We need a slim digital servo for the flaps and ailerons of model gliders and small drones, where the wing is too thin for a normal one. It reads the usual 1 to 2 ms pulse and turns an arm to match. We'd build 30,000 a year and sell it as a middle-priced product. We make small geared drives, with our own moulding and gear cutting. Our finest hob is module 0.3, and assembly is by hand at benches, so please nothing that needs shimming or matched parts.

It must drop into the wing frames customers already have. Their pocket takes a body 30.5 mm long, 10.3 mm thick and up to 40 mm deep, measured from the face the output comes out of, and it is open where the lead leaves. Two 3 mm screws run through the thickness, 36.2 mm apart and 4.2 mm below that face. The output sits at mid-thickness, 8.7 mm from the midpoint between the screws, toward the lead. It stands 3 mm proud and takes standard arms: 25-tooth spline, 4.9 mm across, M2.5 screw. The lead ends in the standard three-way socket at 2.54 mm pitch, on a receiver supply of 4.8 to 6 V.

At 6 V I want 0.57 N m at stall, which is 5.8 kg on a 10 mm arm, and 60 degrees in 0.15 s unloaded. Travel is at least 80 degrees each way. It should hold 0.15 N m for a whole flight; full torque is only for gusts and jams. Keep it under 25 g. The supply allows 2.4 W in normal running and 2 A at stall. It flies from -10 to 50 °C, in the dry.

## Design

**What the thin wing fixes**

1. **Loads.** 0.57 N m is 57 N at a 10 mm arm. That is the short peak; the lasting load is 0.15 N m. I size the teeth and stops for the peak, and the motor's heat for the lasting load.

2. **Motor: a flat brushed can, 10 mm across, 8 mm over its flats, 17 mm long.** It gives 4.8 mN m and draws 1.5 A at stall, and runs at 16,000 rpm. A round 8 mm can fits the same thickness but has only 71 per cent of the section. A brushless motor needs a three-phase driver, which a middle-priced servo can do without.

3. **Ratio: 201.3 : 1.** I allow 3 per cent loss in lead and bridge and estimate the greased gearing at 63 per cent.
   - Torque needs at least 0.57 / (0.0048 × 0.97 × 0.63) = 194.
   - Speed allows at most 240, since 60 degrees in 0.15 s is 67 rpm.

**Getting 201 : 1 between two walls**

4. **Five spur stages.** With 0.8 mm walls the gear room is about 8.3 mm wide. Four equal stages would need 3.77 : 1 each. On an 8-tooth pinion that is a 30-tooth wheel, 9 mm at its pitch circle even at module 0.3, so it does not fit. The stages are 26:8, 26:8, 25:9, 26:8 and 19:9. The pinions are shifted because they have so few teeth.

5. **The train folds back and forth over two shafts.** Giving each stage its own axis would put motor and output 26 mm apart. With the motor's and output wheel's radii that is 35 mm, and the pocket has 30.5. Folded, the distance is 15.84 mm, and the motor stands at the far end, parallel to the output.

6. **Steel where the torque is.** The last mesh carries 0.59 N m / 3.57 mm base radius = 165 N, so it gets module 0.4 and a 3 mm face. I estimate its flank pressure at 2,100 MPa, still to be set against the steel's limit and tested; a wider face would lower it. Aluminium would yield, so the slow gears and output are 42CrMo4 at 50 HRC. The two fast wheels see about 4 and 11 N and are hard-anodised 7075.

7. **Solid slow gears, loose fast ones.** Gears 3 and 4 are each one piece of wheel, pinion and shaft. Bored out for a separate shaft, gear 3's pinion would keep only about 0.5 mm of rim. Gears 1 and 2 carry little, so they turn loose on ground steps of those same shafts.

**Holding the output straight**

8. **Ball bearings of two sizes.** The upper two are 5 x 8 x 2 mm. Two wheels sweep within 1.62 mm of the output's axis, so the tail is about 3 mm thick and runs in a 2.5 x 6 x 1.8 mm bearing. Gears 3 and 4 run in four bronze bushes.

9. **Two upper bearings, one under the other.** A single one would carry about 200 N at stall on a 10 mm arm, against a static rating of about 120 N, and would pass that rating from about 0.35 N m. A 9 mm bearing would leave at most 0.65 mm of wall, even in a body that filled the pocket. So I keep the 8 mm size and fit two, which makes the body 37.5 mm deep. At stall the gear puts 117 N on the pair and the arm adds about 78 N when the two line up: about 195 N against 2 x 120 = 240 N. Before release a test at stall on a 10 mm arm must show that the two unmatched bearings share the load without dents.

10. **Stops and sensor.** A lug under the output's teeth meets two buttresses in the case at 95 degrees, 5 beyond the commanded range. At stall it presses with about 174 N on roughly 0.75 x 4.1 mm, or 57 MPa. That also puts about 147 N on the lower bearing, which is above its static rating. This is open: before release a plain bronze bush, or a bearing rated for that load, must replace it. The potentiometer sits under the output and is driven directly, so gear play does not enter its reading. Its split, sprung shaft takes up the play in its socket.

**A case that opens along the shafts**

11. **Three parts: cover, middle case with a gear deck, bottom case.** Splitting the body lengthwise into two shells would cut every bearing seat in half. Here each seat is a whole bore from one core, and the train stacks up in one direction. Four 1.4 x 24 mm screws clamp all three parts.

12. **Glass-filled nylon, PA6-GF30.** Walls are about 0.8 mm beside the gears and the motor. The tabs are part of the cover, which also holds the upper bearings, so most of the arm's load goes straight to the frame.

**Board and wires**

13. **The board stands in two grooves beside the motor, under the sensor.** It is 12.4 x 16.3 x 0.8 mm. The inner wires have service loops, so it can be seated before the case is shut. If the output stays still for 2 s under drive, the controller cuts the duty to a third. At 0.5 A through about 4 ohms that is 1 W in the motor.

**How the pieces are made**

- Case parts: injection moulded with 0.5 degrees of draft. The cover needs a side pin for each tab hole, and its parting line steps up 2 mm under each tab.
- Output gear, gears 3 and 4: metal injection moulded, hardened, journals ground. At 30,000 a year the tools pay for shapes that a hob cannot reach. The output is also tapped and nickel plated.
- Wheels 1 and 2, their pinions and the brass motor pinion: turned and hobbed at module 0.3.
- Grommet: moulded EPDM. Labels: die-cut film. Board: two-layer FR4, etched and reflowed.
- Bought: motor, potentiometer, bearings, bushes, screws, lead with plug.

**Assembly**

1. Press wheels 1 and 2 on their pinions, and the brass pinion on the motor.
2. Press two bushes and the lower bearing into the deck.
3. Thread the grommet on the lead, then solder the wires to the board in the open. Push it down its grooves, and the grommet into its notch.
4. Lay the cover face down and press in its bushes, then its two bearings, one after the other. Stack the output gear and gears 4, 3, 2 and 1, greasing each.
5. Lower the deck over the shafts, then glue in the motor.
6. With the output at neutral, glue in the sensor.
7. Close the bottom case, drive the screws and stick on the labels.

The remaining neutral error is stored in the controller, so nothing is shimmed. Four screws open the case again once the labels, which cross both seams, are peeled off. The motor and sensor stay glued to the deck.

**Check against the brief**

- Pocket: met as drawn; 30 of 30.5 mm long, 10.2 of 10.3 mm over the labels, 37.5 of 40 mm deep. The case parts still need a thickness tolerance that keeps moulding and seam offset within the 0.1 mm left.
- Frame screws, output position, spline and plug: met; 3.1 mm holes 36.2 mm apart, 4.2 mm down; output 8.7 mm off their midpoint, 3 mm proud; 25 teeth, 4.9 mm, M2.5; 2.54 mm pitch.
- 0.57 N m at 6 V: the drive gives 0.59 by calculation, to be tested, as the margin rests on the 63 per cent. With a 10 mm arm the two upper bearings carry about 195 N against a static rating of 240 N together, by calculation; how they share it is to be tested. The last mesh's flanks, at about 2,100 MPa, are also to be tested.
- 60 degrees in 0.15 s: 0.13 s by calculation, but without start-up and grease drag, which are still to be worked out and timed.
- Travel: met, 90 degrees each way against 80.
- 0.15 N m for a flight: rated 0.19 N m, with about 63 N on the two upper bearings; motor heat to be tested.
- Mass: met, 22 g against 25 g.
- Supply: 1.5 A at stall against 2 A, met; 2.4 W running is an estimate (0.4 A), to be tested.
- Pulse control and 4.8 V running: to be tested; expect about 0.47 N m at 4.8 V.
- -10 to 50 °C: to be tested. The grease is rated from -40 to 120 °C. Shaft and seams are unsealed.
- Module 0.3 hob: met, no gear teeth are finer.
- Bench assembly: nothing is shimmed or matched; whether the shafts turn freely with the moulded seats at their limits is to be tested.
- Middle price: not costed.

Other weak spots: I estimate 1.5 degrees of lost motion at the arm, because the backlash has to absorb moulded seats and unground teeth. The web between the upper bearings' seat and the next bush is only 0.42 mm, and 0.22 mm at the mouth, where both have lead-ins; sample covers must show that it fills and survives the press fits. There is no brake, so the arm holds its position only while powered.

design.py (build123d, millimetres) builds the pieces and their assembly, and ends with product, the parts list, where each made piece names the folder of its shop programs. Its other words: bodies: what moves as one, the first standing still; joins: how the copies of a body hold; joints: a tree, each at 0 in the pose drawn; stops: copies that meet at the end of a range; couples: gears, screws, belts and cables; cables: drawn only; order: each copy with the way it comes from, and how far; show: about six seconds of the product at work; stands: false if it is held, hung or bolted down; mounted: what a wall, door or bench holds; yearly: how many are made in a year; spec: the ratings, loads, sizes and flows of such a product; drives: what moves each axis; tools: tool points with their payload; tolerances: datums, sizes and fits that matter, by piece. Part 1 of 2:

FILE: design.py
"""Slim digital wing servo, 30 x 10 x 37.5 mm, 0.57 N m at 6 V.

Pieces are drawn in the servo's frame: X along the body toward the lead, Y across its thickness,
Z along the output, the cover's top face at Z = 0."""
from collections import namedtuple
from functools import cache
from math import acos, cos, pi, radians, sin, tan

from build123d import *


# ---- Case
LENGTH, THICK, HEIGHT, CORNER_R = 30, 10, 37.5, 1.4
UPPER_SEAM, LOWER_SEAM = -10.3, -19.8
EDGE_R, EDGE_CHAMFER, DRAFT, LEAD_IN = 0.4, 0.35, 0.5, 0.3
SIDE_WALL, END_WALL, SKIN, RIB = 0.8, 1.0, 1.0, 0.8
ROOM_R, FLOOR_R = 0.4, 0.22  # inside corners
MIDDLE_WALL = 0.9  # closes on the motor's flats
LIP_LENGTH, LIP_HIGH, LIP_PLAY, LIP_CHAMFER = 21, 0.7, 0.05, 0.2  # lap joint at both seams
LIP_THICK = (SIDE_WALL - LIP_PLAY) / 2
TAB_SPAN, TAB_THICK, TAB_TOP, TAB_END, TAB_R, TAB_CHAMFER = 42, 2, -0.15, -8.3, 1.5, 0.35
TAB_HOLE_X, TAB_HOLE_Z, TAB_HOLE_D, TAB_CBORE_D, TAB_CBORE_DEEP = 18.1, -4.2, 3.1, 4.8, 0.6
DIMPLE_X, DIMPLE_D, DIMPLE_DEEP, PIP_D = -4.5, 1.4, 0.5, 0.7  # the cover's pin gate
SCREW_X, SCREW_Y, RECESS_R, RECESS_DEEP = 13.5, 3.5, 1.65, 1.4
SCREW_D, SCREW_HEAD_D, SCREW_HEAD_HIGH = 1.4, 2.7, 1.16
SCREW_LENGTH, SCREW_CLEAR_D, PILOT_D, PILOT_DEEP, BOSS_R = 24, 1.5, 1.2, 6.3, 1.6
LABEL_LONG, LABEL_HIGH, LABEL_TOP, LABEL_R, LABEL_THICK = 25.4, 25.4, -9, 1.5, 0.1

# ---- Output: 5 mm 25-tooth servo spline with an M2.5 arm screw
OUTPUT_X, SPLINE_HOLE_D = 8.7, 5.5
SPLINE_D, SPLINE_ROOT_D, SPLINE_TEETH, SPLINE_TOP, SPLINE_END, SPLINE_CHAMFER = 4.9, 4.3, 25, 3, -0.5, 0.25
THREAD_D, THREAD_PITCH, TAP_DRILL_D, SINK_D = 2.5, 0.45, 2.05, 2.8
THREAD_DEEP, TAP_DRILL_DEEP = 4.5, 5.6
SHOULDER_D, TAIL_D, TAIL_END, OUTPUT_PLAY = 5.7, 2.9, -17.2, 0.2  # end play between the upper bearings and the lower one
SOCKET_D, SOCKET_FLAT, SOCKET_DEEP, SOCKET_CHAMFER = 1.25, 0.4, 2.7, 0.2  # for the sensor's shaft
LUG_R, LUG_THICK, LUG_END = 4, 1.2, -14.4  # the stop lug under the output's teeth
TRAVEL, OVERTRAVEL = 90, 5  # the controller's range each way, and how far beyond it the hard stops lie

# ---- Bearings: two MR85 above the output gear, 682X below it, and a bronze bush at each end of gears 3 and 4
Bearing = namedtuple("Bearing", "bore outside width ball balls top")
UPPER = Bearing(bore=5, outside=8, width=2, ball=0.8, balls=13, top=-0.8)
LOWER = Bearing(bore=2.5, outside=6, width=1.8, ball=1.0, balls=8, top=-15)
UPPER_END = UPPER.top - 2 * UPPER.width  # one alone would be overloaded at stall, so a second sits under it
Bush = namedtuple("Bush", "bore outside length")
BUSHES = {3: Bush(1, 2.5, 1.5), 4: Bush(1.6, 2.5, 2)}
SEAT_PRESS, BUSH_PRESS, JOURNAL_PLAY, RING_RELIEF, BUSH_CHAMFER = 0.04, 0.025, 0.01, 0.15, 0.12
THRUST_SHOULDER = 0.8  # of the deck under the lower bearing: it takes a push on the spline
BUSH_SEAT_BAND, BEARING_SEAT_BAND = [-0.04, BUSH_PRESS], [-0.045, SEAT_PRESS]  # limits on the drawn sizes: no seat is larger than its part
MOTOR_SEAT_BAND, LOOSE_BORE_BAND = [-0.045, 0.03], [0, 0.035]
BUSH_POSITION, MOTOR_POSITION = 0.095, 0.105  # zones for these seats' axes, from the bearing's seat

# ---- Gear train, from the motor up: 26/8 x 26/8 x 25/9 x 26/8 x 19/9 = 201.3 : 1
# Gears 3 and 4 are each one piece with their shaft; gears 1 and 2 turn loose on the lower ends of those shafts.
Gear = namedtuple("Gear", "module teeth shift tip_d thinned")  # a mesh's backlash is what both its gears are thinned by
Stage = namedtuple("Stage", "pinion wheel top face centres")  # top and face: the wheel's
PINION, WHEEL, CENTRES = Gear(0.3, 8, 0.6, 3.26, 0.01), Gear(0.3, 26, -0.6, 8.04, 0.01), 5.1
ANODISED_WHEEL = WHEEL._replace(thinned=0.04)  # with room for its coat
STAGES = {  # wheels that overlap stay 0.2 apart with all end play and rock taken up
    1: Stage(PINION, ANODISED_WHEEL, top=-15.3, face=0.7, centres=CENTRES),
    2: Stage(PINION, ANODISED_WHEEL, top=-13.9, face=0.8, centres=CENTRES),
    3: Stage(Gear(0.3, 9, 0.7, 3.6, 0.02), Gear(0.3, 25, -0.7, 7.68, 0.01), top=-11.8, face=1.5, centres=CENTRES),
    4: Stage(PINION, WHEEL._replace(thinned=0.03), top=-8.6, face=2.8, centres=CENTRES),
    5: Stage(Gear(0.4, 9, 0.35, 4.6, 0.01), Gear(0.4, 19, -0.25, 8.1, 0.04), top=-5.1, face=3.0, centres=5.64),  # with room for the output's nickel
}
PRESSURE_ANGLE, ROOT_FILLET, TOOTH_CHAMFER = 20, 0.3, 0.2  # ROOT_FILLET: in modules, on moulded teeth
WHEEL_BORE_D, COLLAR_BITE = 2.8, 0.08  # pinions 1 and 2 have a turned-down, still toothed collar that bites into its wheel
LOOSE_BORE_D, BORE_CHAMFER = {1: 1.05, 2: 1.65}, 0.15
LOOSE_PLAY, STEP_CLEAR = 0.04, 0.15  # gears 1 and 2 run on a ground step of their shaft, which ends so far short of the bush
HUB_D, HUB_HIGH, SHAFT_FILLET, SHAFT_CHAMFER, END_PLAY = {3: 1.9, 4: 2.6}, 0.15, 0.2, 0.25, 0.1
INNER_X = OUTPUT_X - STAGES[5].centres
OUTER_X = INNER_X - STAGES[4].centres
MOTOR_X = OUTER_X - STAGES[1].centres
GEAR_X = {1: OUTER_X, 2: INNER_X, 3: OUTER_X, 4: INNER_X, 5: OUTPUT_X}
DECK_TOP, DECK_UNDER, COLLAR_END, WHEEL_GAP = -16.3, -17.4, -19, 0.24
CEILING, OUTER_BOSS_END = -4.9, -8.15  # faces of the cover over gears 4 and 3
BUSH_BOSS_R, PAD_BACK = BUSHES[4].outside / 2 + RIB, 0.6  # PAD_BACK: how far the second wheel's pad reaches round toward the first
BUTTRESS_THICK, BEARING_BOSS_R = 1.8, 3.9  # the two stops, moulded on to deck and walls

# ---- Motor and sensor
MOTOR_D, MOTOR_FLATS, MOTOR_LENGTH, MOTOR_BOSS_D, MOTOR_BOSS_HIGH = 10, 8, 17, 4, 0.6
MOTOR_SHAFT_D, MOTOR_PINION_BORE_D, MOTOR_PINION_TOP, MOTOR_PINION_LENGTH = 1, 0.95, -14.8, 2
MOTOR_TAG_X, MOTOR_TAG_Y, MOTOR_TAG_LONG = 3.2, 1.6, 1.2
MOTOR_FACE, MOTOR_SEAT_R = -18, 3.2
MOTOR_REAR = MOTOR_FACE - MOTOR_LENGTH
POT_D, POT_FLATS, POT_HIGH, POT_RECESS, POT_TOP = 8, 7, 2.2, 0.4, LOWER.top - LOWER.width - THRUST_SHOULDER
POT_SHAFT_D, POT_SHAFT_REACH, POT_SLIT, PRONG_SPREAD = 1.2, 2.7, 0.2, 0.065
POT_LUG_REACH, POT_LUG_PITCH, POT_LUG_Z = 4.9, 1.5, -19.4
FILL_X, FILL_Y, FILL_R = 11.7, 3.85, 0.55  # solid corners between the screw bosses and the motor's saddle or the sensor's collar
POCKET_PLAY, KEY_PLAY, BACKING_PLAY = 0.05, 0.01, 0.1  # each a side; KEY_PLAY: at the sensor's flats, which clock it

# ---- Control board: it stands in two grooves, parts toward +Y, with 1.3 mm free behind it for the solder joints
BOARD_WIDE, BOARD_HIGH, BOARD_THICK, BOARD_CORNER_R = 12.4, 16.3, 0.8, 0.5
BOARD_X, BOARD_BACK, BOARD_Z = 5.5, -2.7, -HEIGHT + SKIN + BOARD_HIGH / 2
GUIDE_TOP, GUIDE_WALL, GROOVE_DEEP, WIRE_HOLE_D = POT_TOP - POT_HIGH - BACKING_PLAY, 0.9, 0.6, 0.7
GROOVE_PLAY, GROOVE_END_PLAY = 0.2, 0.3  # at the floor, where the draft leaves least: for a board 0.1 thicker and 0.15 wider
WIRE_PADS = {  # on the board, from its middle: +x toward the motor, +y toward the deck
    "signal": (-4.5, -0.9), "supply": (-2.9, -0.9), "ground": (-1.3, -0.9),
    "pot high": (0.2, 0.3), "wiper": (2.0, 0.3), "pot low": (3.8, 0.3),
    "motor a": (4.65, -3.05), "motor b": (4.65, -6.25),
}

# ---- Grommet, lead and JR-type plug, 3 ways at 2.54 mm
GROMMET_Z, FLANGE_LONG, FLANGE_WIDE, FLANGE_HIGH = -21.9, 5.4, 4, 1.3
NOSE_LONG, NOSE_WIDE, NOSE_HIGH, NOSE_TAPER, NOSE_R, GROMMET_SEAM = 4.8, 2.9, 2, 10, 0.3, 0.1
NECK_LONG, NECK_WIDE, INNER_FLANGE_WIDE, INNER_FLANGE_HIGH = 2 * (LOWER_SEAM - GROMMET_Z), 2.4, 3.3, 0.8
NECK_SQUEEZE, LEAD_GRIP = 0.2, 0.2  # the notch squeezes the neck, and the rubber grips the lead
CORE_D, MOTOR_WIRE_D, SENSOR_WIRE_D = 1.1, 0.7, 0.6
MOTOR_LOOP_Z, SENSOR_LOOP_Z = -24, -35  # where the inner wires' service loops turn
BOW = (
    ((2.8, 21.9, 42.3), (-1.3, -0.5, 0.6)),
    ((8.1, 28.6, 42.6), (-1.3, -0.1, -0.5)),
    ((12.2, 33.7, 40.7), (-0.2, 0.7, -1.0)),
    ((19.0, 38.9, 38.1), (0.2, 0.6, -1.1)))
COIL_START, COIL_SLOPE, COIL_R = (19.9, 35.7, 32.4), 52.5, (3.5, 3.1)
COIL_TURNS = (-2.2, 1.8, 6, 12.6, 19, 24.4, 28.7, 33.4, 38.4)  # where each turn begins along the coil
PLUG_LONG, PLUG_WIDE, PLUG_THICK, PLUG_PITCH = 14, 7.9, 2.6, 2.54
FINGER_ROOT, FINGER_TIP, WINDOW_END, WINDOW_SUNK, CAVITY = 6.4, 8.5, 10.6, 0.15, 1.8
PLUG_AT = Pos(52.1, 33.8, 7) * Rot(Z=-17) * Rot(Y=-18) * Rot(X=55)

POSE = Location(Plane((0, 0, TAB_SPAN / 2), x_dir=(0, 0, 1), z_dir=(0, -1, 0)))
SCREWS = [(sx * SCREW_X, sy * SCREW_Y) for sx in (1, -1) for sy in (1, -1)]
UP = (Align.CENTER, Align.CENTER, Align.MIN)
DOWN = (Align.CENTER, Align.CENTER, Align.MAX)


# ---------------------------------------------------------------- gear geometry
def root_d(gear):
    return gear.module * (gear.teeth - 2.5 + 2 * gear.shift)


def wheel_under(n):
    return STAGES[n].top - STAGES[n].face


def gear_ends(n):
    """Lower and upper thrust face of compound gear n: gears 1 and 2 stand on the deck, 3 and 4 run between them and the cover."""
    above = {3: OUTER_BOSS_END, 4: CEILING}[n] if n > 2 else gear_ends(n + 2)[0]
    return wheel_under(n) - HUB_HIGH * (n > 2), above - END_PLAY


def bush_faces(n):
    """Where the lower and the upper bush of gear n face it; gear 1 stands on the lower bush of gear 3."""
    return {3: (wheel_under(1), OUTER_BOSS_END), 4: (DECK_TOP, CEILING)}[n]


def shaft_ends(n):
    """The ends of gear n's shaft, which stay clear of the floors of the bushes' seats."""
    (low, high), reach = bush_faces(n), BUSHES[n].length - 2 * END_PLAY
    return low - reach, high + reach


def polar(r, angle):
    return r * cos(angle), r * sin(angle)


def drill_point(d):
    return d / 2 / tan(radians(59))


@cache
def gear_outline(gear, outside_d=None):
    """Involute teeth, the first on +X."""
    angle, pitch = radians(PRESSURE_ANGLE), 2 * pi / gear.teeth
    base, root, tip = gear.module * gear.teeth / 2 * cos(angle), root_d(gear) / 2, (outside_d or gear.tip_d) / 2
    thickness = gear.module * (pi / 2 + 2 * gear.shift * tan(angle)) - gear.thinned

    def half(r):
        roll = acos(min(base / r, 1))
        return thickness / (gear.module * gear.teeth) + tan(angle) - angle - tan(roll) + roll

    start = base if base > root + 0.02 else root
    radii = [start + (tip - start) * (k / 4) ** 1.5 for k in range(5)]
    with BuildSketch() as outline:
        with BuildLine():
            for at in (k * pitch for k in range(gear.teeth)):
                for side in (-1, 1):
                    Spline([polar(r, at + side * half(r)) for r in radii])
                    if start > root:
                        Line(polar(root, at + side * half(start)), polar(start, at + side * half(start)))
                ThreePointArc(polar(tip, at - half(tip)), polar(tip, at), polar(tip, at + half(tip)))
                ThreePointArc(polar(root, at + half(start)), polar(root, at + pitch / 2), polar(root, at + pitch - half(start)))
        make_face()
    return outline.sketch


def moulded_outline(gear, outside_d=None):
    """The teeth with rounded roots."""
    teeth = gear_outline(gear, outside_d)
    with BuildSketch() as outline:
        add(teeth)
        fillet([v for v in outline.vertices() if Vector(v.X, v.Y).length < root_d(gear) / 2 + 0.01], ROOT_FILLET * gear.module)
    return outline.sketch


def spline_outline(outside_d=SPLINE_D):
    """Straight-sided serrations with a land at tip and root."""
    pitch = 2 * pi / SPLINE_TEETH
    corners = [(SPLINE_ROOT_D, -0.42), (outside_d, -0.13), (outside_d, 0.13), (SPLINE_ROOT_D, 0.42)]
    with BuildSketch() as outline:
        Polygon([polar(d / 2, (k + part) * pitch) for k in range(SPLINE_TEETH) for d, part in corners], align=None)
    return outline.sketch


def meshed(angle, wheel, pinion, toward):
    """How a pinion that lies in direction `toward` of a wheel at `angle` is turned, in degrees."""
    return (toward + 180 + (180 - wheel.teeth * (angle - toward)) / pinion.teeth) % 360


def turned(profile):
    """The half section through (radius, z) points, for a revolve about Z."""
    with BuildSketch(Plane.XZ) as section:
        with BuildLine():
            Polyline(profile, close=True)
        make_face()
    return section.sketch


# ---------------------------------------------------------------- case
def case_outline(z):
    with BuildSketch(Plane.XY.offset(z)) as outline:
        RectangleRounded(LENGTH, THICK, CORNER_R)
    return outline.sketch


def drafted(outline, to_z, end_r=0.0):
    """The outline drawn along Z as far as to_z, narrowing by the mould's draft, its far edges rounded by end_r."""
    start = outline.vertices()[0].Z  # a flat sketch has no volume to find its centre by
    with BuildPart() as prism:
        extrude(outline, amount=abs(to_z - start), dir=(0, 0, to_z - start))
        draft(prism.faces().filter_by(Axis.Z, reverse=True), Plane((0, 0, start), z_dir=(0, 0, to_z - start)), DRAFT)
        if end_r:
            fillet(prism.edges().group_by(Axis.Z)[-1 if to_z > start else 0], end_r)
    return prism.part


def corner_patches(radius):
    """At each screw, a round of that radius which runs out square to both faces of the corner."""
    size = 4 * radius
    with BuildSketch() as patches:
        with Locations([(x + (size / 2 - radius) * x / SCREW_X, y + (size / 2 - radius) * y / SCREW_Y) for x, y in SCREWS]):
            RectangleRounded(size, size, radius)
    return patches.sketch


def room_outline(z, wall=SIDE_WALL):
    """The inside of the case between its four screw bosses."""
    bosses = corner_patches(BOSS_R)
    with BuildSketch(Plane.XY.offset(z)) as outline:
        Rectangle(LENGTH - 2 * END_WALL, THICK - 2 * wall)
        add(bosses, mode=Mode.SUBTRACT)
        fillet([v for v in outline.vertices() if abs(v.X) > LENGTH / 2 - END_WALL - 0.01 or abs(v.Y) > THICK / 2 - wall - 0.01], ROOM_R)
    return outline.sketch


def lip_outline(z, wall=SIDE_WALL, play=0.0):
    """The lips along both broad walls, or with play the rebates that take them."""
    inner, outer = THICK / 2 - wall - 10 * play, THICK / 2 - SIDE_WALL + LIP_THICK + play
    with BuildSketch(Plane.XY.offset(z)) as outline:
        with GridLocations(0, inner + outer, 1, 2):
            Rectangle(LIP_LENGTH + 2 * play, outer - inner)
    return outline.sketch


def lips(z, high, wall=SIDE_WALL):
    """The lips on the seam at z, chamfered outside and at their ends to lead into the rebates."""
    outline = lip_outline(z, wall)
    with BuildPart() as pair:
        extrude(outline, amount=high)
        tips = pair.edges().group_by(Axis.Z)[-1 if high > 0 else 0]
        chamfer([edge for edge in tips if abs(edge.center().Y) > THICK / 2 - wall + 0.01], LIP_CHAMFER)
    return pair.part


def seat(d, mouth, floor, lead_in=LEAD_IN):
    """The room for a round part of diameter d on the Z axis, which goes in at mouth and stops on floor."""
    inward = 1 if floor > mouth else -1
    section = turned([(0, mouth), (d / 2 + lead_in, mouth), (d / 2, mouth + inward * LEAD_IN), (d / 2, floor), (0, floor)])
    with BuildPart() as room:
        revolve(section, Axis.Z)
    return room.part


def pot_outline(z, play=0.0, flat_play=0.0):
    """The sensor's body, round with two flats, or with play its pocket."""
    with BuildSketch(Plane.XY.offset(z)) as outline:
        Circle(POT_D / 2 + play)
        Rectangle(POT_FLATS + 2 * flat_play, 2 * POT_D, mode=Mode.INTERSECT)
    return outline.sketch


def make_gear_cover():
    recesses, wide_bosses = corner_patches(RECESS_R), corner_patches(RECESS_R + RIB)
    with BuildPart() as cover:
        add(drafted(case_outline(UPPER_SEAM), 0))
        with BuildSketch(Plane.XY.offset(-RECESS_DEEP)):
            add(recesses)
        extrude(amount=RECESS_DEEP + 1, mode=Mode.SUBTRACT)
        chamfer(cover.edges().group_by(Axis.Z)[-1], EDGE_CHAMFER)
        # mounting tabs, counterbored from -Y
        with BuildPart() as tabs:
            with BuildSketch(Plane.XY.offset(TAB_END)):
                Rectangle(TAB_SPAN, TAB_THICK + 0.07)
            extrude(amount=TAB_TOP - TAB_END, taper=DRAFT)
            fillet(tabs.edges().filter_by(Axis.Y), TAB_R)
            # the top edges are broken, fading out round the corners
            with BuildSketch(Plane.YZ):
                with Locations([(side * TAB_THICK / 2, TAB_TOP) for side in (1, -1)]):
                    RegularPolygon(TAB_CHAMFER, 4)
            extrude(amount=TAB_SPAN / 2, both=True, mode=Mode.SUBTRACT)
        for side in (1, -1):
            with Locations((side * TAB_HOLE_X, 0, TAB_HOLE_Z)):
                Cylinder(TAB_HOLE_D / 2, 2 * TAB_THICK, rotation=(90, 0, 0), mode=Mode.SUBTRACT)
            with Locations((side * TAB_HOLE_X, TAB_CBORE_DEEP - TAB_THICK, TAB_HOLE_Z)):
                Cylinder(TAB_CBORE_D / 2, TAB_THICK, rotation=(90, 0, 0), mode=Mode.SUBTRACT)
        # gear room, cored out up to the skin round the bearing's ring and the fourth gear's boss, which a rib ties to both walls
        add(drafted(room_outline(UPPER_SEAM), CEILING), mode=Mode.SUBTRACT)
        with BuildSketch(Plane.XY.offset(CEILING)) as coring:
            with Locations((END_WALL + 0.2 - LENGTH / 2, 0)):
                Rectangle(LENGTH / 2 + OUTPUT_X - END_WALL - 0.2, THICK - 2 * SIDE_WALL - 0.4, align=(Align.MIN, Align.CENTER))
            add(wide_bosses, mode=Mode.SUBTRACT)
            with Locations((OUTPUT_X, 0)):
                Circle(UPPER.outside / 2 + RIB, mode=Mode.SUBTRACT)
            with Locations((INNER_X, 0)):
                Circle(BUSH_BOSS_R, mode=Mode.SUBTRACT)
                Rectangle(RIB, THICK, mode=Mode.SUBTRACT)
            fillet([v for v in coring.vertices() if abs(v.Y) > THICK / 2 - SIDE_WALL - 0.21], FLOOR_R)
        extrude(amount=-SKIN - CEILING, mode=Mode.SUBTRACT)
        extrude(lip_outline(UPPER_SEAM, play=LIP_PLAY), amount=LIP_HIGH + 0.1, mode=Mode.SUBTRACT)
        # boss for the third gear's bush, tied to both walls; it and the fourth gear's are cored above the bush
        with BuildSketch(Plane.XY.offset(-SKIN)):
            with Locations((OUTER_X, 0)):
                Circle(BUSH_BOSS_R)
        extrude(amount=OUTER_BOSS_END + SKIN, taper=-DRAFT)
        with BuildSketch(Plane.XY.offset(-SKIN)):
            with Locations((OUTER_X, 0)):
                Rectangle(RIB, THICK - SIDE_WALL)
        extrude(amount=OUTER_BOSS_END + SKIN + 0.6, taper=-DRAFT)
        for n, bush in BUSHES.items():
            with Locations((GEAR_X[n], 0, -SKIN)):
                Cylinder(bush.outside / 2 - 0.3, -SKIN - bush_faces(n)[1], align=DOWN, mode=Mode.SUBTRACT)
        # seats of both bushes and of the two upper bearings, relieved over the inner ring; steep lead-ins spare the web between them
        for n, bush in BUSHES.items():
            mouth = bush_faces(n)[1]
            add(Pos(GEAR_X[n], 0) * seat(bush.outside - BUSH_PRESS, mouth, mouth + bush.length, LEAD_IN / 3), mode=Mode.SUBTRACT)
        add(Pos(OUTPUT_X, 0) * seat(UPPER.outside - SEAT_PRESS, CEILING, UPPER.top, LEAD_IN / 3), mode=Mode.SUBTRACT)
        with Locations((OUTPUT_X, 0, CEILING)):
            Cylinder((UPPER.outside + UPPER.bore) / 4 + 0.1, UPPER.top + RING_RELIEF - CEILING, align=UP, mode=Mode.SUBTRACT)
            Cylinder(SPLINE_HOLE_D / 2, 1 - CEILING, align=UP, mode=Mode.SUBTRACT)
        with Locations([(x, y, 0) for x, y in SCREWS]):
            Cylinder(SCREW_CLEAR_D / 2, -UPPER_SEAM, align=DOWN, mode=Mode.SUBTRACT)
        # gate dimple with its pip, on a pad that keeps the skin's thickness
        with Locations((DIMPLE_X, 0, -SKIN)):
            Cone(DIMPLE_D / 2, DIMPLE_D / 2 + DIMPLE_DEEP, DIMPLE_DEEP, align=DOWN)
        with Locations((DIMPLE_X, 0, -DIMPLE_DEEP)):
            Cylinder(DIMPLE_D / 2, 2 * DIMPLE_DEEP, align=UP, mode=Mode.SUBTRACT)
            Cylinder(PIP_D / 2, DIMPLE_DEEP, align=UP)
    return cover.part


def make_middle_case():
    """A thin gear deck with the gear room above it and the motor's and sensor's pockets below; one core forms all its shaft seats."""
    inside = THICK - MIDDLE_WALL
    collar, pocket = pot_outline(DECK_UNDER, POCKET_PLAY + RIB, RIB), pot_outline(COLLAR_END, POCKET_PLAY, KEY_PLAY)
    with BuildPart() as middle:
        add(drafted(case_outline(UPPER_SEAM), LOWER_SEAM))
        add(drafted(room_outline(UPPER_SEAM), DECK_TOP, FLOOR_R), mode=Mode.SUBTRACT)
        add(drafted(room_outline(LOWER_SEAM, MIDDLE_WALL), DECK_UNDER), mode=Mode.SUBTRACT)
        add([lips(UPPER_SEAM, LIP_HIGH), lips(LOWER_SEAM, -LIP_HIGH, MIDDLE_WALL)])
        # boss of the lower bearing, tied to both walls
        with BuildSketch(Plane.XY.offset(DECK_TOP)):
            with Locations((OUTPUT_X, 0)):
                Circle(BEARING_BOSS_R)
                Rectangle(BEARING_BOSS_R, inside)
        extrude(amount=LOWER.top - DECK_TOP)
        # the pad that the second wheel stands on, open toward the first wheel
        with BuildSketch(Plane.XY.offset(DECK_TOP)):
            with Locations((INNER_X, 0)):
                Circle(BUSH_BOSS_R)
                Circle(BUSHES[4].outside / 2 + 2 * POCKET_PLAY, mode=Mode.SUBTRACT)
            with Locations((INNER_X - PAD_BACK, 0)):
                Rectangle(THICK, THICK, align=(Align.MAX, Align.CENTER), mode=Mode.SUBTRACT)
        extrude(amount=wheel_under(2) - DECK_TOP)
        # two stop buttresses, square to the lug's sides, clear of the wheels and of the bearing's way in
        lug_side = LUG_THICK / 2 - (wheel_under(5) - DECK_TOP) * tan(radians(DRAFT))
        with BuildSketch(Plane.XY.offset(DECK_TOP), mode=Mode.PRIVATE) as buttresses:
            for side in (1, -1):
                with Locations(Pos(OUTPUT_X, 0) * Rot(Z=side * (TRAVEL + OVERTRAVEL)) * Pos(LOWER.outside / 2, side * (lug_side + BUTTRESS_THICK / 2))):
                    Rectangle(THICK / 2, BUTTRESS_THICK, align=(Align.MIN, Align.CENTER))
            Rectangle(LENGTH, inside, mode=Mode.INTERSECT)
            with Locations((INNER_X, 0)):
                Circle(WHEEL.tip_d / 2 + WHEEL_GAP, mode=Mode.SUBTRACT)
        add([drafted(buttress, UPPER_SEAM) for buttress in buttresses.sketch.faces()])
        # under the deck: the motor's seat and saddle, the bushes' bosses and the sensor's collar
        for x, r, low in ((MOTOR_X, MOTOR_SEAT_R, MOTOR_FACE), (OUTER_X, BUSH_BOSS_R, MOTOR_FACE), (INNER_X, BUSH_BOSS_R, COLLAR_END)):
            with Locations((x, 0, DECK_UNDER)):
                Cylinder(r, DECK_UNDER - low, align=DOWN)
        with BuildPart():
            with Locations((MOTOR_X, 0, DECK_UNDER)):
                Cylinder(MOTOR_D / 2 + POCKET_PLAY + RIB, DECK_UNDER - LOWER_SEAM, align=DOWN)
            add(Pos(MOTOR_X, 0) * seat(MOTOR_D + 2 * POCKET_PLAY, LOWER_SEAM, DECK_UNDER), mode=Mode.SUBTRACT)
            extrude(Pos(OUTPUT_X, 0) * collar, amount=COLLAR_END - DECK_UNDER)
            for x, low in ((-FILL_X, LOWER_SEAM), (FILL_X, COLLAR_END)):
                with Locations([(x, side * FILL_Y, DECK_UNDER) for side in (1, -1)]):
                    Cylinder(FILL_R, DECK_UNDER - low, align=DOWN)
            Box(LENGTH, inside - 0.4, 2 * HEIGHT, mode=Mode.INTERSECT)
        add(Pos(MOTOR_X, 0) * seat(MOTOR_BOSS_D + POCKET_PLAY, MOTOR_FACE, DECK_TOP), mode=Mode.SUBTRACT)
        # the sensor's pocket, with a lead-in on each of its flats
        extrude(Pos(OUTPUT_X, 0) * pocket, amount=POT_TOP - COLLAR_END, mode=Mode.SUBTRACT)
        with BuildPart(mode=Mode.SUBTRACT):
            with BuildSketch(Plane.XY.offset(COLLAR_END)):
                with Locations((OUTPUT_X, 0)):
                    Rectangle(POT_FLATS + 2 * (KEY_PLAY + LEAD_IN), THICK)
            extrude(amount=LEAD_IN, taper=45)
            with Locations((OUTPUT_X, 0, COLLAR_END)):
                Cylinder(POT_D / 2 + POCKET_PLAY, 4 * LEAD_IN, mode=Mode.INTERSECT)
        # the lower bearing and the bushes go in from above, on to shoulders
        add(Pos(OUTPUT_X, 0) * seat(LOWER.outside - SEAT_PRESS, LOWER.top, LOWER.top - LOWER.width, LEAD_IN / 2), mode=Mode.SUBTRACT)
        with Locations((OUTPUT_X, 0, POT_TOP)):
            Cylinder((LOWER.outside + LOWER.bore) / 4 + 0.2, THRUST_SHOULDER, align=UP, mode=Mode.SUBTRACT)
        for n, bush in BUSHES.items():
            floor = bush_faces(n)[0] - bush.length
            add(Pos(GEAR_X[n], 0) * seat(bush.outside - BUSH_PRESS, DECK_TOP, floor, LEAD_IN / 3), mode=Mode.SUBTRACT)
        with Locations([(x, y, UPPER_SEAM) for x, y in SCREWS]):
            Cylinder(SCREW_CLEAR_D / 2, UPPER_SEAM - LOWER_SEAM, align=DOWN, mode=Mode.SUBTRACT)
    return middle.part


def make_bottom_case():
    floor, board_y = SKIN - HEIGHT, BOARD_BACK + BOARD_THICK / 2
    slot_long, slot_wide = BOARD_WIDE + GROOVE_END_PLAY, BOARD_THICK + GROOVE_PLAY
    with BuildPart() as bottom:
        add(drafted(case_outline(LOWER_SEAM), -HEIGHT, EDGE_R))
        add(drafted(room_outline(LOWER_SEAM), floor, FLOOR_R), mode=Mode.SUBTRACT)
        # two grooved guides for the board, from floor to rim
        guide_long, guide_front = GROOVE_DEEP + GROOVE_END_PLAY / 2 + GUIDE_WALL, board_y + slot_wide / 2 + GUIDE_WALL
        with BuildSketch(Plane.XY.offset(floor)):
            with Locations([(BOARD_X + side * (BOARD_WIDE / 2 - GROOVE_DEEP + guide_long / 2), guide_front) for side in (1, -1)]):
                Rectangle(guide_long, guide_front + (THICK - SIDE_WALL) / 2, align=(Align.CENTER, Align.MAX))
        extrude(amount=GUIDE_TOP - floor, taper=DRAFT)
        widening = 2 * (GUIDE_TOP - floor) * tan(radians(DRAFT))
        for flare, deep, slope in ((0, GUIDE_TOP - floor, DRAFT), (LEAD_IN, 2 * LEAD_IN, 30)):
            with BuildSketch(Plane.XY.offset(GUIDE_TOP)):
                with Locations((BOARD_X, board_y)):
                    Rectangle(slot_long + widening + 2 * flare, slot_wide + widening + 2 * flare)
            extrude(amount=-deep, taper=slope, mode=Mode.SUBTRACT)
        # a rib on the wall before the board, and the guide at the lead's end, keep the sensor in its pocket
        with BuildSketch(Plane.XY.offset(floor)):
            with Locations((OUTPUT_X - POT_D / 8, POT_D / 2 - 0.3)):
                Rectangle(GUIDE_WALL, 1.6)
        extrude(amount=GUIDE_TOP - floor, taper=DRAFT)
        # rebates for the middle case's lips, and two rests under the motor's end cap
        extrude(lip_outline(LOWER_SEAM, play=LIP_PLAY), amount=-LIP_HIGH - 0.1, mode=Mode.SUBTRACT)
        with BuildSketch(Plane.XY.offset(floor)):
            with Locations([(MOTOR_X, side * (MOTOR_FLATS / 2 - 0.5)) for side in (1, -1)]):
                Rectangle(RIB, 2 * RIB)
        extrude(amount=MOTOR_REAR - BACKING_PLAY - floor, taper=DRAFT)
        # flared notch for the grommet's neck, and pilots for the screws
        for flare, deep, slope in ((0, NECK_LONG, DRAFT), (LEAD_IN, 2 * LEAD_IN, 30)):
            with BuildSketch(Plane.XY.offset(LOWER_SEAM)):
                with Locations((LENGTH / 2, 0)):
                    Rectangle(4 * END_WALL, NECK_WIDE + 2 * flare)
            extrude(amount=-deep, taper=slope, mode=Mode.SUBTRACT)
        with Locations([(x, y, LOWER_SEAM) for x, y in SCREWS]):
            Cylinder(PILOT_D / 2, PILOT_DEEP, align=DOWN, mode=Mode.SUBTRACT)
            Cone(PILOT_D / 2, SCREW_CLEAR_D / 2, 0.4, align=DOWN, mode=Mode.SUBTRACT)
    return bottom.part


def make_label():
    with BuildPart() as label:
        with BuildSketch():
            RectangleRounded(LABEL_LONG, LABEL_HIGH, LABEL_R)
        extrude(amount=LABEL_THICK)
    return label.part


def lead_passage():
    with BuildSketch(Plane.YZ) as passage:
        SlotOverall(3 * CORE_D - LEAD_GRIP, CORE_D - LEAD_GRIP, rotation=90)
    return passage.sketch


def make_grommet():
    """Along X from the case's outer face, with a flange on each side of the wall."""
    with BuildPart() as grommet:
        with BuildSketch(Plane.YZ):
            RectangleRounded(FLANGE_WIDE, FLANGE_LONG, 0.6)
        extrude(amount=FLANGE_HIGH)
        fillet(grommet.edges().filter_by(Plane.YZ), 0.4)
        with BuildSketch(Plane.YZ.offset(FLANGE_HIGH - 0.3)):
            RectangleRounded(NOSE_WIDE, NOSE_LONG, 0.8)
        extrude(amount=NOSE_HIGH + 0.3, taper=NOSE_TAPER)
        fillet(grommet.edges().group_by(Axis.X)[-1], NOSE_R)
        # the seam where its mould parts, over flange and nose
        nose_end = NOSE_LONG / 2 - NOSE_HIGH * tan(radians(NOSE_TAPER))
        with BuildSketch(Plane.XZ):
            with Locations((FLANGE_HIGH / 2, 0)):
                RectangleRounded(FLANGE_HIGH - GROMMET_SEAM, FLANGE_LONG + GROMMET_SEAM, 0.4)
            Polygon((FLANGE_HIGH / 2, -NOSE_LONG / 2 - GROMMET_SEAM), (FLANGE_HIGH + NOSE_HIGH - NOSE_R, -nose_end - GROMMET_SEAM),
                    (FLANGE_HIGH + NOSE_HIGH - NOSE_R, nose_end + GROMMET_SEAM), (FLANGE_HIGH / 2, NOSE_LONG / 2 + GROMMET_SEAM), align=None)
        extrude(amount=GROMMET_SEAM, both=True)
        with BuildSketch(Plane.YZ):
            Rectangle(NECK_WIDE + NECK_SQUEEZE, NECK_LONG)
        extrude(amount=-END_WALL)
        with BuildSketch(Plane.YZ.offset(-END_WALL)):
            RectangleRounded(INNER_FLANGE_WIDE, FLANGE_LONG, 0.6)
        extrude(amount=-INNER_FLANGE_HIGH)
        extrude(lead_passage(), amount=FLANGE_HIGH + NOSE_HIGH, both=True, mode=Mode.SUBTRACT)
    return grommet.part


# ---------------------------------------------------------------- gears
def wheel(n):
    """From its lower face at z = 0; the bore is chamfered where the pinion's collar goes in."""
    teeth = gear_outline(STAGES[n].wheel)
    with BuildPart() as part:
        extrude(teeth, amount=STAGES[n].face)
        Cylinder(WHEEL_BORE_D / 2, STAGES[n].face, align=UP, mode=Mode.SUBTRACT)
        with Locations((0, 0, STAGES[n].face)):
            Cone(WHEEL_BORE_D / 2, WHEEL_BORE_D / 2 + COLLAR_BITE, COLLAR_BITE, align=DOWN, mode=Mode.SUBTRACT)
    return part.part


def pinion_length(n):
    low, high = gear_ends(n)
    return high - low


def pinion(n):
    """The pinion of loose gear n, from the end of its collar at z = 0."""
    gear, step, length = STAGES[n + 1].pinion, STAGES[n].face, pinion_length(n)
    bore, collar, tip, c = LOOSE_BORE_D[n] / 2, (WHEEL_BORE_D + COLLAR_BITE) / 2, gear.tip_d / 2, TOOTH_CHAMFER
    blank = turned([(bore, 0), (collar - c, 0), (collar, c), (collar, step), (tip, step), (tip, length - c), (tip - c, length),
                    (bore + BORE_CHAMFER, length), (bore, length - BORE_CHAMFER)])
    teeth = gear_outline(gear, gear.tip_d + 0.02)
    with BuildPart() as part:
        revolve(blank, Axis.Z)
        extrude(teeth, amount=length, mode=Mode.INTERSECT)
    return part.part


def journal_d(n):
    return BUSHES[n].bore - JOURNAL_PLAY


def loose_step(n):
    """Diameter and lower end of the step on gear n's shaft that carries the loose gear."""
    return LOOSE_BORE_D[n - 2] - LOOSE_PLAY, bush_faces(n)[0] + STEP_CLEAR


def shaft_gear(n):
    """Wheel, pinion, thrust hubs and shaft of gear n in one piece, at its height in the servo."""
    stage, gear = STAGES[n], STAGES[n + 1].pinion
    (low, high), (foot, head), (step_d, step_end) = gear_ends(n), shaft_ends(n), loose_step(n)
    tip, top, c = gear.tip_d / 2, high - END_PLAY, TOOTH_CHAMFER
    blank = turned([(0, stage.top), (tip, stage.top), (tip, top - c), (tip - c, top), (0, top)])
    pinion_teeth, wheel_teeth = moulded_outline(gear, gear.tip_d + 0.02), moulded_outline(stage.wheel)
    with BuildPart() as part:
        revolve(blank, Axis.Z)
        extrude(Pos(0, 0, stage.top) * pinion_teeth, amount=top - stage.top, mode=Mode.INTERSECT)
        extrude(Pos(0, 0, wheel_under(n)) * wheel_teeth, amount=stage.face)
        with BuildSketch(Plane.XZ) as shaft:
            with Locations((0, foot)):
                Rectangle(journal_d(n) / 2, head - foot, align=Align.MIN)
            chamfer(shaft.vertices().group_by(Axis.X)[-1], SHAFT_CHAMFER)
            with Locations((0, step_end)):
                Rectangle(step_d / 2, low - step_end, align=Align.MIN)
            with Locations((0, low)):
                Rectangle(HUB_D[n] / 2, high - low, align=Align.MIN)
            fillet([v for v in shaft.vertices() if 0 < v.X < HUB_D[n] / 2 - 0.01 and low - 0.01 < v.Y < high + 0.01], SHAFT_FILLET)
        revolve(axis=Axis.Z)
    return part.part


def make_first_wheel():
    return wheel(1)


def make_second_wheel():
    return wheel(2)


def make_first_pinion():
    return pinion(1)


def make_second_pinion():
    return pinion(2)


def make_third_gear():
    return shaft_gear(3)


def make_fourth_gear():
    return shaft_gear(4)


def make_motor_pinion():
    gear, c = STAGES[1].pinion, TOOTH_CHAMFER
    bore, tip, length = MOTOR_PINION_BORE_D / 2, gear.tip_d / 2, MOTOR_PINION_LENGTH
    blank = turned([(bore + BORE_CHAMFER, 0), (tip, 0), (tip, length - c), (tip - c, length), (bore, length), (bore, BORE_CHAMFER)])
    teeth = gear_outline(gear, gear.tip_d + 0.02)
    with BuildPart() as part:
        revolve(blank, Axis.Z)
        extrude(teeth, amount=length, mode=Mode.INTERSECT)
    return part.part


def d_outline(z, d):
    """The flatted section of the sensor's socket, or one that lies evenly inside or outside it."""
    with BuildSketch(Plane.XY.offset(z)) as outline:
        Circle(d / 2)
        with Locations((SOCKET_FLAT + (d - SOCKET_D) / 2, 0)):
            Rectangle(d, d, align=(Align.MIN, Align.CENTER), mode=Mode.SUBTRACT)
    return outline.sketch


TAIL_SHOULDER = LOWER.top + OUTPUT_PLAY
UPPER_JOURNAL_D, LOWER_JOURNAL_D = UPPER.bore - JOURNAL_PLAY, LOWER.bore - JOURNAL_PLAY


def make_output_gear():
    stage, c, shoulder = STAGES[5], SHAFT_CHAMFER, UPPER_END
    upper, lower = UPPER_JOURNAL_D / 2, LOWER_JOURNAL_D / 2
    tail = TAIL_D / 2 + (wheel_under(5) - TAIL_SHOULDER) * tan(radians(DRAFT))
    shaft = turned([
        (0, SPLINE_END), (SPLINE_D / 2, SPLINE_END), (upper, SPLINE_END - 0.2), (upper, shoulder), (SHOULDER_D / 2, shoulder),
        (SHOULDER_D / 2, stage.top), (tail, stage.top), (tail, wheel_under(5)), (TAIL_D / 2, TAIL_SHOULDER), (lower, TAIL_SHOULDER),
        (lower, TAIL_END + c), (lower - c, TAIL_END), (0, TAIL_END)])
    spline_blank = turned([
        (0, SPLINE_END), (SPLINE_D / 2, SPLINE_END), (SPLINE_D / 2, SPLINE_TOP - SPLINE_CHAMFER),
        (SPLINE_D / 2 - SPLINE_CHAMFER, SPLINE_TOP), (0, SPLINE_TOP)])
    tapped = turned([
        (0, SPLINE_TOP), (SINK_D / 2, SPLINE_TOP), (THREAD_D / 2, SPLINE_TOP - (SINK_D - THREAD_D) / 2),
        (THREAD_D / 2, SPLINE_TOP - THREAD_DEEP), (TAP_DRILL_D / 2, SPLINE_TOP - THREAD_DEEP),
        (TAP_DRILL_D / 2, SPLINE_TOP - TAP_DRILL_DEEP), (0, SPLINE_TOP - TAP_DRILL_DEEP - drill_point(TAP_DRILL_D))])
    serration, teeth = spline_outline(SPLINE_D + 0.02), moulded_outline(stage.wheel)
    socket, mouth = d_outline(TAIL_END, SOCKET_D), d_outline(TAIL_END, SOCKET_D + 2 * SOCKET_CHAMFER)
    with BuildPart() as gear:
        revolve(spline_blank, Axis.Z)
        extrude(serration, amount=SPLINE_TOP, both=True, mode=Mode.INTERSECT)
        revolve(shaft, Axis.Z)
        extrude(Pos(0, 0, wheel_under(5)) * teeth, amount=stage.face)
        with BuildSketch(Plane.XY.offset(wheel_under(5)), mode=Mode.PRIVATE) as lug:
            RectangleRounded(LUG_R, LUG_THICK, 0.2, align=(Align.MIN, Align.CENTER))
        add(drafted(lug.sketch, LUG_END))
        revolve(tapped, Axis.Z, mode=Mode.SUBTRACT)
        extrude(socket, amount=SOCKET_DEEP, mode=Mode.SUBTRACT)
        loft([mouth, Pos(0, 0, LEAD_IN) * socket], mode=Mode.SUBTRACT)
    return gear.part


def make_control_board():
    with BuildPart() as board:
        with BuildSketch():
            RectangleRounded(BOARD_WIDE, BOARD_HIGH, BOARD_CORNER_R)
            with Locations(list(WIRE_PADS.values())):
                Circle(WIRE_HOLE_D / 2, mode=Mode.SUBTRACT)
        extrude(amount=BOARD_THICK)
    return board.part


# ---------------------------------------------------------------- bought parts
def plain_bush(size):
    """On z = 0."""
    with BuildPart() as bush:
        Cylinder(size.outside / 2, size.length, align=UP)
        Cylinder(size.bore / 2, size.length, align=UP, mode=Mode.SUBTRACT)
        chamfer(bush.edges().filter_by(GeomType.CIRCLE), BUSH_CHAMFER)
    return bush.part


def make_outer_bush():
    return plain_bush(BUSHES[3])


def make_inner_bush():
    return plain_bush(BUSHES[4])


def bearing_ring(size, outer):
    track, ball = (size.bore + size.outside) / 4, size.ball / 2
    inside, outside = (track + 0.65 * ball, size.outside / 2) if outer else (size.bore / 2, track - 0.65 * ball)
    with BuildPart() as ring:
        with BuildSketch(Plane.XZ) as section:
            with Locations((inside, 0)):
                Rectangle(outside - inside, size.width, align=Align.MIN)
            chamfer(section.vertices().group_by(Axis.X)[-1 if outer else 0], 0.08)
            with Locations((track, size.width / 2)):
                Circle(ball + (-0.03 if outer else 0.01), mode=Mode.SUBTRACT)
        revolve(axis=Axis.Z)
        if outer:
            with Locations((0, 0, size.width / 2)), PolarLocations(track, size.balls, start_angle=10):
                Sphere(ball, rotation=(0, 0, 180))
    return ring.part


def make_upper_outer_ring():
    return bearing_ring(UPPER, outer=True)


def make_upper_inner_ring():
    return bearing_ring(UPPER, outer=False)


def make_lower_outer_ring():
    return bearing_ring(LOWER, outer=True)


def make_lower_inner_ring():
    return bearing_ring(LOWER, outer=False)


def make_motor():
    """Flat can from its front face at z = 0, with two solder tags on the end cap."""
    with BuildPart() as motor:
        with BuildSketch():
            Circle(MOTOR_D / 2)
            Rectangle(MOTOR_D, MOTOR_FLATS, mode=Mode.INTERSECT)
        extrude(amount=-MOTOR_LENGTH)
        chamfer(motor.edges().group_by(Axis.Z)[-1], 0.3)
        Cylinder(MOTOR_BOSS_D / 2, MOTOR_BOSS_HIGH, align=UP)
        with Locations((0, 0, -MOTOR_LENGTH)):
            Cylinder(MOTOR_BOSS_D / 2 - 0.5, MOTOR_BOSS_HIGH, align=DOWN)
            with Locations((MOTOR_TAG_X, MOTOR_TAG_Y), (-MOTOR_TAG_X, -MOTOR_TAG_Y)):
                Box(0.25, 1.2, MOTOR_TAG_LONG, align=DOWN)
        with Locations((0, 0, MOTOR_BOSS_HIGH)):
            Cylinder(MOTOR_SHAFT_D / 2 + 0.02, MOTOR_LENGTH, align=DOWN, mode=Mode.SUBTRACT)
    return motor.part


def make_motor_shaft():
    with BuildPart() as shaft:
        Cylinder(MOTOR_SHAFT_D / 2, MOTOR_PINION_TOP - MOTOR_REAR - MOTOR_BOSS_HIGH, align=UP)
        chamfer(shaft.edges().filter_by(GeomType.CIRCLE), 0.12)
    return shaft.part


def make_potentiometer():
    """From its front face at z = 0; its two flats key it in its pocket."""
    outline = pot_outline(0)
    with BuildPart() as pot:
        extrude(outline, amount=-POT_HIGH)
        chamfer(pot.edges().group_by(Axis.Z)[-1], LEAD_IN)
        Cylinder(TAIL_D / 2, POT_RECESS, align=DOWN, mode=Mode.SUBTRACT)
        Cylinder(POT_SHAFT_D / 2 + 0.01, POT_HIGH - POT_RECESS, align=DOWN, mode=Mode.SUBTRACT)
        with Locations([(-POT_LUG_REACH, k * POT_LUG_PITCH, POT_LUG_Z - POT_TOP) for k in (-1, 0, 1)]):
            Box(2, 0.8, 0.2, align=(Align.MIN, Align.CENTER, Align.CENTER))
    return pot.part


def make_potentiometer_shaft():
    """Its two prongs are drawn free, spread 0.04 a side wider than the socket: they press with 4 N, and follow it without play."""
    section, r = d_outline(-POT_RECESS, POT_SHAFT_D), POT_SHAFT_D / 2
    slit_x, prong_long = (SOCKET_FLAT - SOCKET_D / 2) / 2, POT_RECESS + POT_SHAFT_REACH
    point = turned([(0, -POT_HIGH), (2 * r, -POT_HIGH), (2 * r, POT_SHAFT_REACH - r - SOCKET_CHAMFER / 2), (r - SOCKET_CHAMFER / 2, POT_SHAFT_REACH), (0, POT_SHAFT_REACH)])
    with BuildPart() as shaft:
        with Locations((0, 0, -POT_RECESS)):
            Cylinder(r, POT_HIGH - 2 * POT_RECESS, align=DOWN)
        for side in (1, -1):
            with BuildSketch(Plane.XY.offset(-POT_RECESS)):
                add(Pos(0, 0, POT_RECESS) * section)
                with Locations((slit_x + side * (POT_SLIT / 2 + r), 0)):
                    Rectangle(2 * r, 4 * r, mode=Mode.INTERSECT)
            extrude(amount=prong_long, dir=(side * PRONG_SPREAD, 0, prong_long))
        revolve(point, Axis.Z, mode=Mode.INTERSECT)
    return shaft.part


def make_case_screw():
    r, head, crown = SCREW_D / 2, SCREW_HEAD_D / 2, 0.45
    with BuildPart() as screw:
        with BuildSketch(Plane.XZ):
            with BuildLine():
                Polyline((head, SCREW_HEAD_HIGH - crown), (head, 0), (r, 0), (r, 1.1 - SCREW_LENGTH), (0.15, -SCREW_LENGTH), (0, -SCREW_LENGTH),
                         (0, SCREW_HEAD_HIGH), (head - crown, SCREW_HEAD_HIGH))
                RadiusArc((head - crown, SCREW_HEAD_HIGH), (head, SCREW_HEAD_HIGH - crown), crown)
            make_face()
        revolve(axis=Axis.Z)
        # the cross recess, its corners broken by a square core
        for plane in (Plane.XZ, Plane.YZ):
            with BuildSketch(plane):
                Polygon((-0.88, SCREW_HEAD_HIGH), (-0.27, 0.2), (0.27, 0.2), (0.88, SCREW_HEAD_HIGH), align=None)
            extrude(amount=0.24, both=True, mode=Mode.SUBTRACT)
        with BuildSketch(Plane.XY.offset(SCREW_HEAD_HIGH)):
            RegularPolygon(0.68, 4)
        extrude(amount=-0.8, taper=12, mode=Mode.SUBTRACT)
    return screw.part


def make_plug_housing():
    """From the wires' end at x = 0; a finger in each window latches its contact."""
    ahead, top = (Align.MIN, Align.CENTER, Align.CENTER), (Align.MIN, Align.CENTER, Align.MAX)
    with BuildPart() as housing:
        Box(PLUG_LONG, PLUG_WIDE, PLUG_THICK, align=ahead)
        chamfer(housing.edges().filter_by(Axis.X).group_by(Axis.Z)[0], 0.35)
        chamfer(housing.faces().sort_by(Axis.X)[-1].edges().filter_by(Axis.Z), 0.2)
        for y in (-PLUG_PITCH, 0, PLUG_PITCH):
            with Locations((0, y, 0)):
                Box(PLUG_LONG - 0.7, CAVITY, CAVITY, align=ahead, mode=Mode.SUBTRACT)
                Box(PLUG_LONG, 1, 1, align=ahead, mode=Mode.SUBTRACT)
            with Locations((FINGER_ROOT, y, PLUG_THICK / 2)):
                Box(WINDOW_END - FINGER_ROOT, CAVITY, PLUG_THICK / 2, align=top, mode=Mode.SUBTRACT)
            with BuildSketch(Plane.XZ.offset(-y)):
                Polygon((FINGER_ROOT, CAVITY / 2), (FINGER_TIP, 0.5), (FINGER_TIP, 1.1), (FINGER_ROOT, PLUG_THICK / 2), align=None)
            extrude(amount=CAVITY / 2 - 0.2, both=True)
        # fingers and windows lie in a sunk band across the face
        with Locations((FINGER_ROOT, 0, PLUG_THICK / 2)):
            Box(WINDOW_END - FINGER_ROOT, PLUG_WIDE, WINDOW_SUNK, align=top, mode=Mode.SUBTRACT)
    return housing.part

def make_plug_contact():
    ahead, box = (Align.MIN, Align.CENTER, Align.CENTER), CAVITY - 0.06
    with BuildPart() as contact:
        with Locations((FINGER_TIP + 0.05, 0, 0)):
            Box(PLUG_LONG - FINGER_TIP - 0.8, box, box, align=ahead)
            Box(PLUG_LONG - FINGER_TIP - 0.8, 0.7, 0.7, align=ahead, mode=Mode.SUBTRACT)
        with Locations((1.5, 0, 0.1 - box / 2)):
            Box(FINGER_TIP - 1, 1, 0.2, align=ahead)
        with BuildSketch(Plane.YZ.offset(1.5)):  # crimp barrel
            Circle(box / 2 - 0.1)
            Circle(CORE_D / 2, mode=Mode.SUBTRACT)
        extrude(amount=3.5)
    return contact.part


# ---------------------------------------------------------------- places, wiring and product
def at(x, y, z):
    return list((POSE * Pos(x, y, z)).position)


def way(x, y, z):
    return list(Vector(at(x, y, z)) - POSE.position)


def pad(name):
    return BOARD_X - WIRE_PADS[name][0], BOARD_BACK + BOARD_THICK, BOARD_Z + WIRE_PADS[name][1]


def run(*stations):
    """Stations of a wire inside the case, each a point and a heading in the servo's frame."""
    return [["case", at(*point), way(*heading)] for point, heading in stations]


def coil(side):
    """One core's way round the coiled lead; side is -1, 0 or 1 across the ribbon."""
    along = Vector(cos(radians(COIL_SLOPE)), 0, -sin(radians(COIL_SLOPE)))
    front = Vector(0, -1, 0)
    out, turns, stations = front.cross(along), len(COIL_TURNS) - 1, []
    for quarter in range(4 * turns):
        turn, phase = quarter // 4, quarter * pi / 2
        pitch, r = COIL_TURNS[turn + 1] - COIL_TURNS[turn], COIL_R[0] + (COIL_R[1] - COIL_R[0]) * quarter / (4 * turns)
        centre = Vector(COIL_START) + along * (COIL_TURNS[turn] + pitch * (quarter % 4) / 4 + side * CORE_D)
        heading = (front * cos(phase) - out * sin(phase)) * r + along * (pitch / (2 * pi))
        stations.append(["case", list(centre + (out * cos(phase) + front * sin(phase)) * r), list(heading.normalized())])
    return stations


def core(name, side, finish):
    """A core of the lead from its pad through grommet and coil to its contact."""
    z, (x, y, pad_z) = GROMMET_Z + side * CORE_D, pad(name)
    inside = run(((x, y, pad_z), (0, 1, 0)), ((x - 0.6, y + 3.2, pad_z + 3.4), (0, -0.1, 1)),
                 ((LENGTH / 2 - END_WALL - INNER_FLANGE_HIGH, 0, z), (1, 0, 0)), ((LENGTH / 2 + FLANGE_HIGH + NOSE_HIGH, 0, z), (1, 0, 0)))
    turns = coil(side)
    points = [Vector(inside[-1][1]), *(Vector(point) + Vector(across) * side for point, across in BOW), Vector(turns[0][1])]
    bow = [["case", list(b), list(((b - a).normalized() + (c - b).normalized()).normalized())] for a, b, c in zip(points, points[1:], points[2:])]
    ahead = list((PLUG_AT * Pos(1, 0, 0)).position - PLUG_AT.position)
    plug = [["case", list((PLUG_AT * Pos(along, -side * PLUG_PITCH, 0)).position), ahead] for along in (0, 4)]
    return {"d": CORE_D, "finish": finish, "through": inside + bow + turns + plug}


def sensor_wire(name, k, finish):
    """From its lug down the wall before the board, and up again to its pad: the loop lets the bottom case stand off clear of the motor."""
    x, y, z = pad(name)
    lug, wall, r = (OUTPUT_X - POT_LUG_REACH + 0.4, k * POT_LUG_PITCH, POT_LUG_Z), 3.6, 3 * SENSOR_WIRE_D
    return {"d": SENSOR_WIRE_D, "finish": finish, "through": run(
        (lug, (0, 0.4, -1)), ((x, wall, z + 1), (0, 0, -1)), ((x, wall, SENSOR_LOOP_Z + r), (0, 0, -1)), ((x, wall - r, SENSOR_LOOP_Z), (0, -1, 0)),
        ((x, wall - 2 * r, SENSOR_LOOP_Z + r), (0, 0, 1)), ((x, wall - 2 * r, z - r), (0, 0, 1)), ((x, y, z), (0, -1, 0)))}


def motor_wire(name, side, finish):
    """From its tag under the motor, up beside it and down again to its pad, with the same slack."""
    (x, y, z), tag_z, r = pad(name), MOTOR_REAR - MOTOR_TAG_LONG + 0.2, 3 * MOTOR_WIRE_D
    tag, aside = (MOTOR_X + side * MOTOR_TAG_X, side * MOTOR_TAG_Y, tag_z), Vector(1.1 * (side < 0), 0)
    up, down = Vector(x - 2.2, 3.6) - aside, Vector(x, y + r) - aside
    middle, across = (up + down) / 2, down - up
    under = [(tag, (1, 0.5, 0))] if side > 0 else [(tag, (0, 1, 0)), ((MOTOR_X, 2.1, tag_z), (1, 0.3, 0)), ((up.X - r, 3, tag_z), (1, 0.3, 0))]
    return {"d": MOTOR_WIRE_D, "finish": finish, "through": run(
        *under, ((up.X, up.Y, tag_z + r), (0, 0, 1)), ((up.X, up.Y, MOTOR_LOOP_Z - r), (0, 0, 1)), ((middle.X, middle.Y, MOTOR_LOOP_Z), tuple(across)),
        ((down.X, down.Y, MOTOR_LOOP_Z - r), (0, 0, -1)), ((down.X, down.Y, z + r), (0, 0, -1)), ((x, y, z), (0, -1, 0)))}


TURN = {5: 0}  # how each gear stands with the output at neutral; 0 is the motor
for n in (5, 4, 3, 2, 1):
    TURN[n - 1] = meshed(TURN[n], STAGES[n].wheel, STAGES[n].pinion, 180 if n in (5, 4, 2, 1) else 0)
LOOSE = {1: "First", 2: "Second"}
PINION_OF = {1: "Motor pinion-1", 2: "First pinion-1", 3: "Second pinion-1", 4: "Third gear-1", 5: "Fourth gear-1"}  # by stage
WHEEL_OF = {1: "First wheel-1", 2: "Second wheel-1", 3: "Third gear-1", 4: "Fourth gear-1", 5: "Output gear-1"}
BOARD_AT = Location(Plane((BOARD_X, BOARD_BACK, BOARD_Z), x_dir=(-1, 0, 0), z_dir=(0, 1, 0)))
ABOVE, BELOW = way(0, 0, 1), way(0, 0, -1)


def gear_at(n, z):
    return POSE * Pos(GEAR_X[n], 0, z) * Rot(Z=TURN[n])


def bushes_at(n):
    """The deck's bush, then the cover's."""
    low, high = bush_faces(n)
    return [POSE * Pos(GEAR_X[n], 0, z) for z in (low - BUSHES[n].length, high)]


def label_at(side):
    return POSE * Pos(0, side * THICK / 2, LABEL_TOP - LABEL_HIGH / 2) * Rot(X=-90 * side)


def hinge(name, x):
    return {"name": name, "type": "hinge", "on": "case", "moves": name, "at": at(x, 0, UPPER_SEAM), "axis": ABOVE}


def held_bore(x, d, z, band, **more):
    """The limits for a bore of diameter d, which is named by a point on its wall."""
    return {"at": [x, d / 2, z], "size": band, **more}


def held_bearing_seat(size):
    return held_bore(OUTPUT_X, size.outside - SEAT_PRESS, size.top - size.width / 2, BEARING_SEAT_BAND)


def held_bush_seats(end):
    """Those in the deck (end 0) or in the cover (end 1)."""
    return [held_bore(GEAR_X[n], bush.outside - BUSH_PRESS, bush_faces(n)[end] + (end - 0.5) * bush.length, BUSH_SEAT_BAND, position=BUSH_POSITION)
            for n, bush in BUSHES.items()]


def put(copies, side, travel):
    return {"put": copies, "from": side, "travel": travel}


if __name__ == "__main__":
    screw, label, contact = make_case_screw(), make_label(), make_plug_contact()
    outer_bush, inner_bush = make_outer_bush(), make_inner_bush()
    upper_outer, upper_inner = make_upper_outer_ring(), make_upper_inner_ring()
    assembly = Compound(children=[
        POSE * make_middle_case(),  # Middle case-1
        POSE * make_gear_cover(),  # Gear cover-1
        POSE * make_bottom_case(),  # Bottom case-1
        *[POSE * Pos(x, y, -RECESS_DEEP) * screw for x, y in SCREWS],  # Case screw
        *[label_at(side) * label for side in (1, -1)],  # Label
        POSE * Pos(LENGTH / 2, 0, GROMMET_Z) * make_grommet(),  # Grommet-1
        gear_at(5, 0) * make_output_gear(),  # Output gear-1
        *[gear_at(5, z) * upper_outer for z in (UPPER.top - UPPER.width, UPPER_END)],  # Upper outer ring
        *[gear_at(5, z) * upper_inner for z in (UPPER.top - UPPER.width, UPPER_END)],  # Upper inner ring
        gear_at(5, LOWER.top - LOWER.width) * make_lower_outer_ring(),  # Lower outer ring-1
        gear_at(5, LOWER.top - LOWER.width) * make_lower_inner_ring(),  # Lower inner ring-1
        *[place * outer_bush for place in bushes_at(3)],  # Outer bush
        *[place * inner_bush for place in bushes_at(4)],  # Inner bush
        gear_at(1, wheel_under(1)) * make_first_wheel(),  # First wheel-1
        gear_at(1, wheel_under(1)) * make_first_pinion(),  # First pinion-1
        gear_at(2, wheel_under(2)) * make_second_wheel(),  # Second wheel-1
        gear_at(2, wheel_under(2)) * make_second_pinion(),  # Second pinion-1
        gear_at(3, 0) * make_third_gear(),  # Third gear-1
        gear_at(4, 0) * make_fourth_gear(),  # Fourth gear-1
        POSE * Pos(MOTOR_X, 0, MOTOR_FACE) * make_motor(),  # Motor-1
        POSE * Pos(MOTOR_X, 0, MOTOR_REAR + MOTOR_BOSS_HIGH) * make_motor_shaft(),  # Motor shaft-1
        POSE * Pos(MOTOR_X, 0, MOTOR_PINION_TOP - MOTOR_PINION_LENGTH) * Rot(Z=TURN[0]) * make_motor_pinion(),  # Motor pinion-1
        gear_at(5, POT_TOP) * make_potentiometer(),  # Potentiometer-1
        gear_at(5, POT_TOP) * make_potentiometer_shaft(),  # Potentiometer shaft-1
        POSE * BOARD_AT * make_control_board(),  # Control board-1
        PLUG_AT * make_plug_housing(),  # Plug housing-1
        *[PLUG_AT * Pos(0, k * PLUG_PITCH, 0) * contact for k in (-1, 0, 1)],  # Plug contact
    ])

CASE = {"material": "PA6-GF30", "finish": "#2d2d2f plastic"}
ANODISED = {"material": "aluminium 7075-T6", "finish": "#8e9092 aluminium"}
# The slow gears and the output are hardened steel, as aluminium teeth this small yield at stall; only the two fast wheels are anodised aluminium.
STEEL = {"material": "alloy steel 42CrMo4", "finish": "steel"}
MOTOR = "brushed DC motor 10 x 8 x 17, 6 V, 16000 rpm, 4.8 mN m and 1.5 A at stall, knurled 1 mm shaft"
POT = "rotary potentiometer 5 kohm linear, 8 mm with 7 mm flats, 220 degrees, 0.5 mN m to turn, 1.2 mm flatted spring shaft"
PLUG = "JR servo socket plug, 3 ways at 2.54 mm, 3 A"
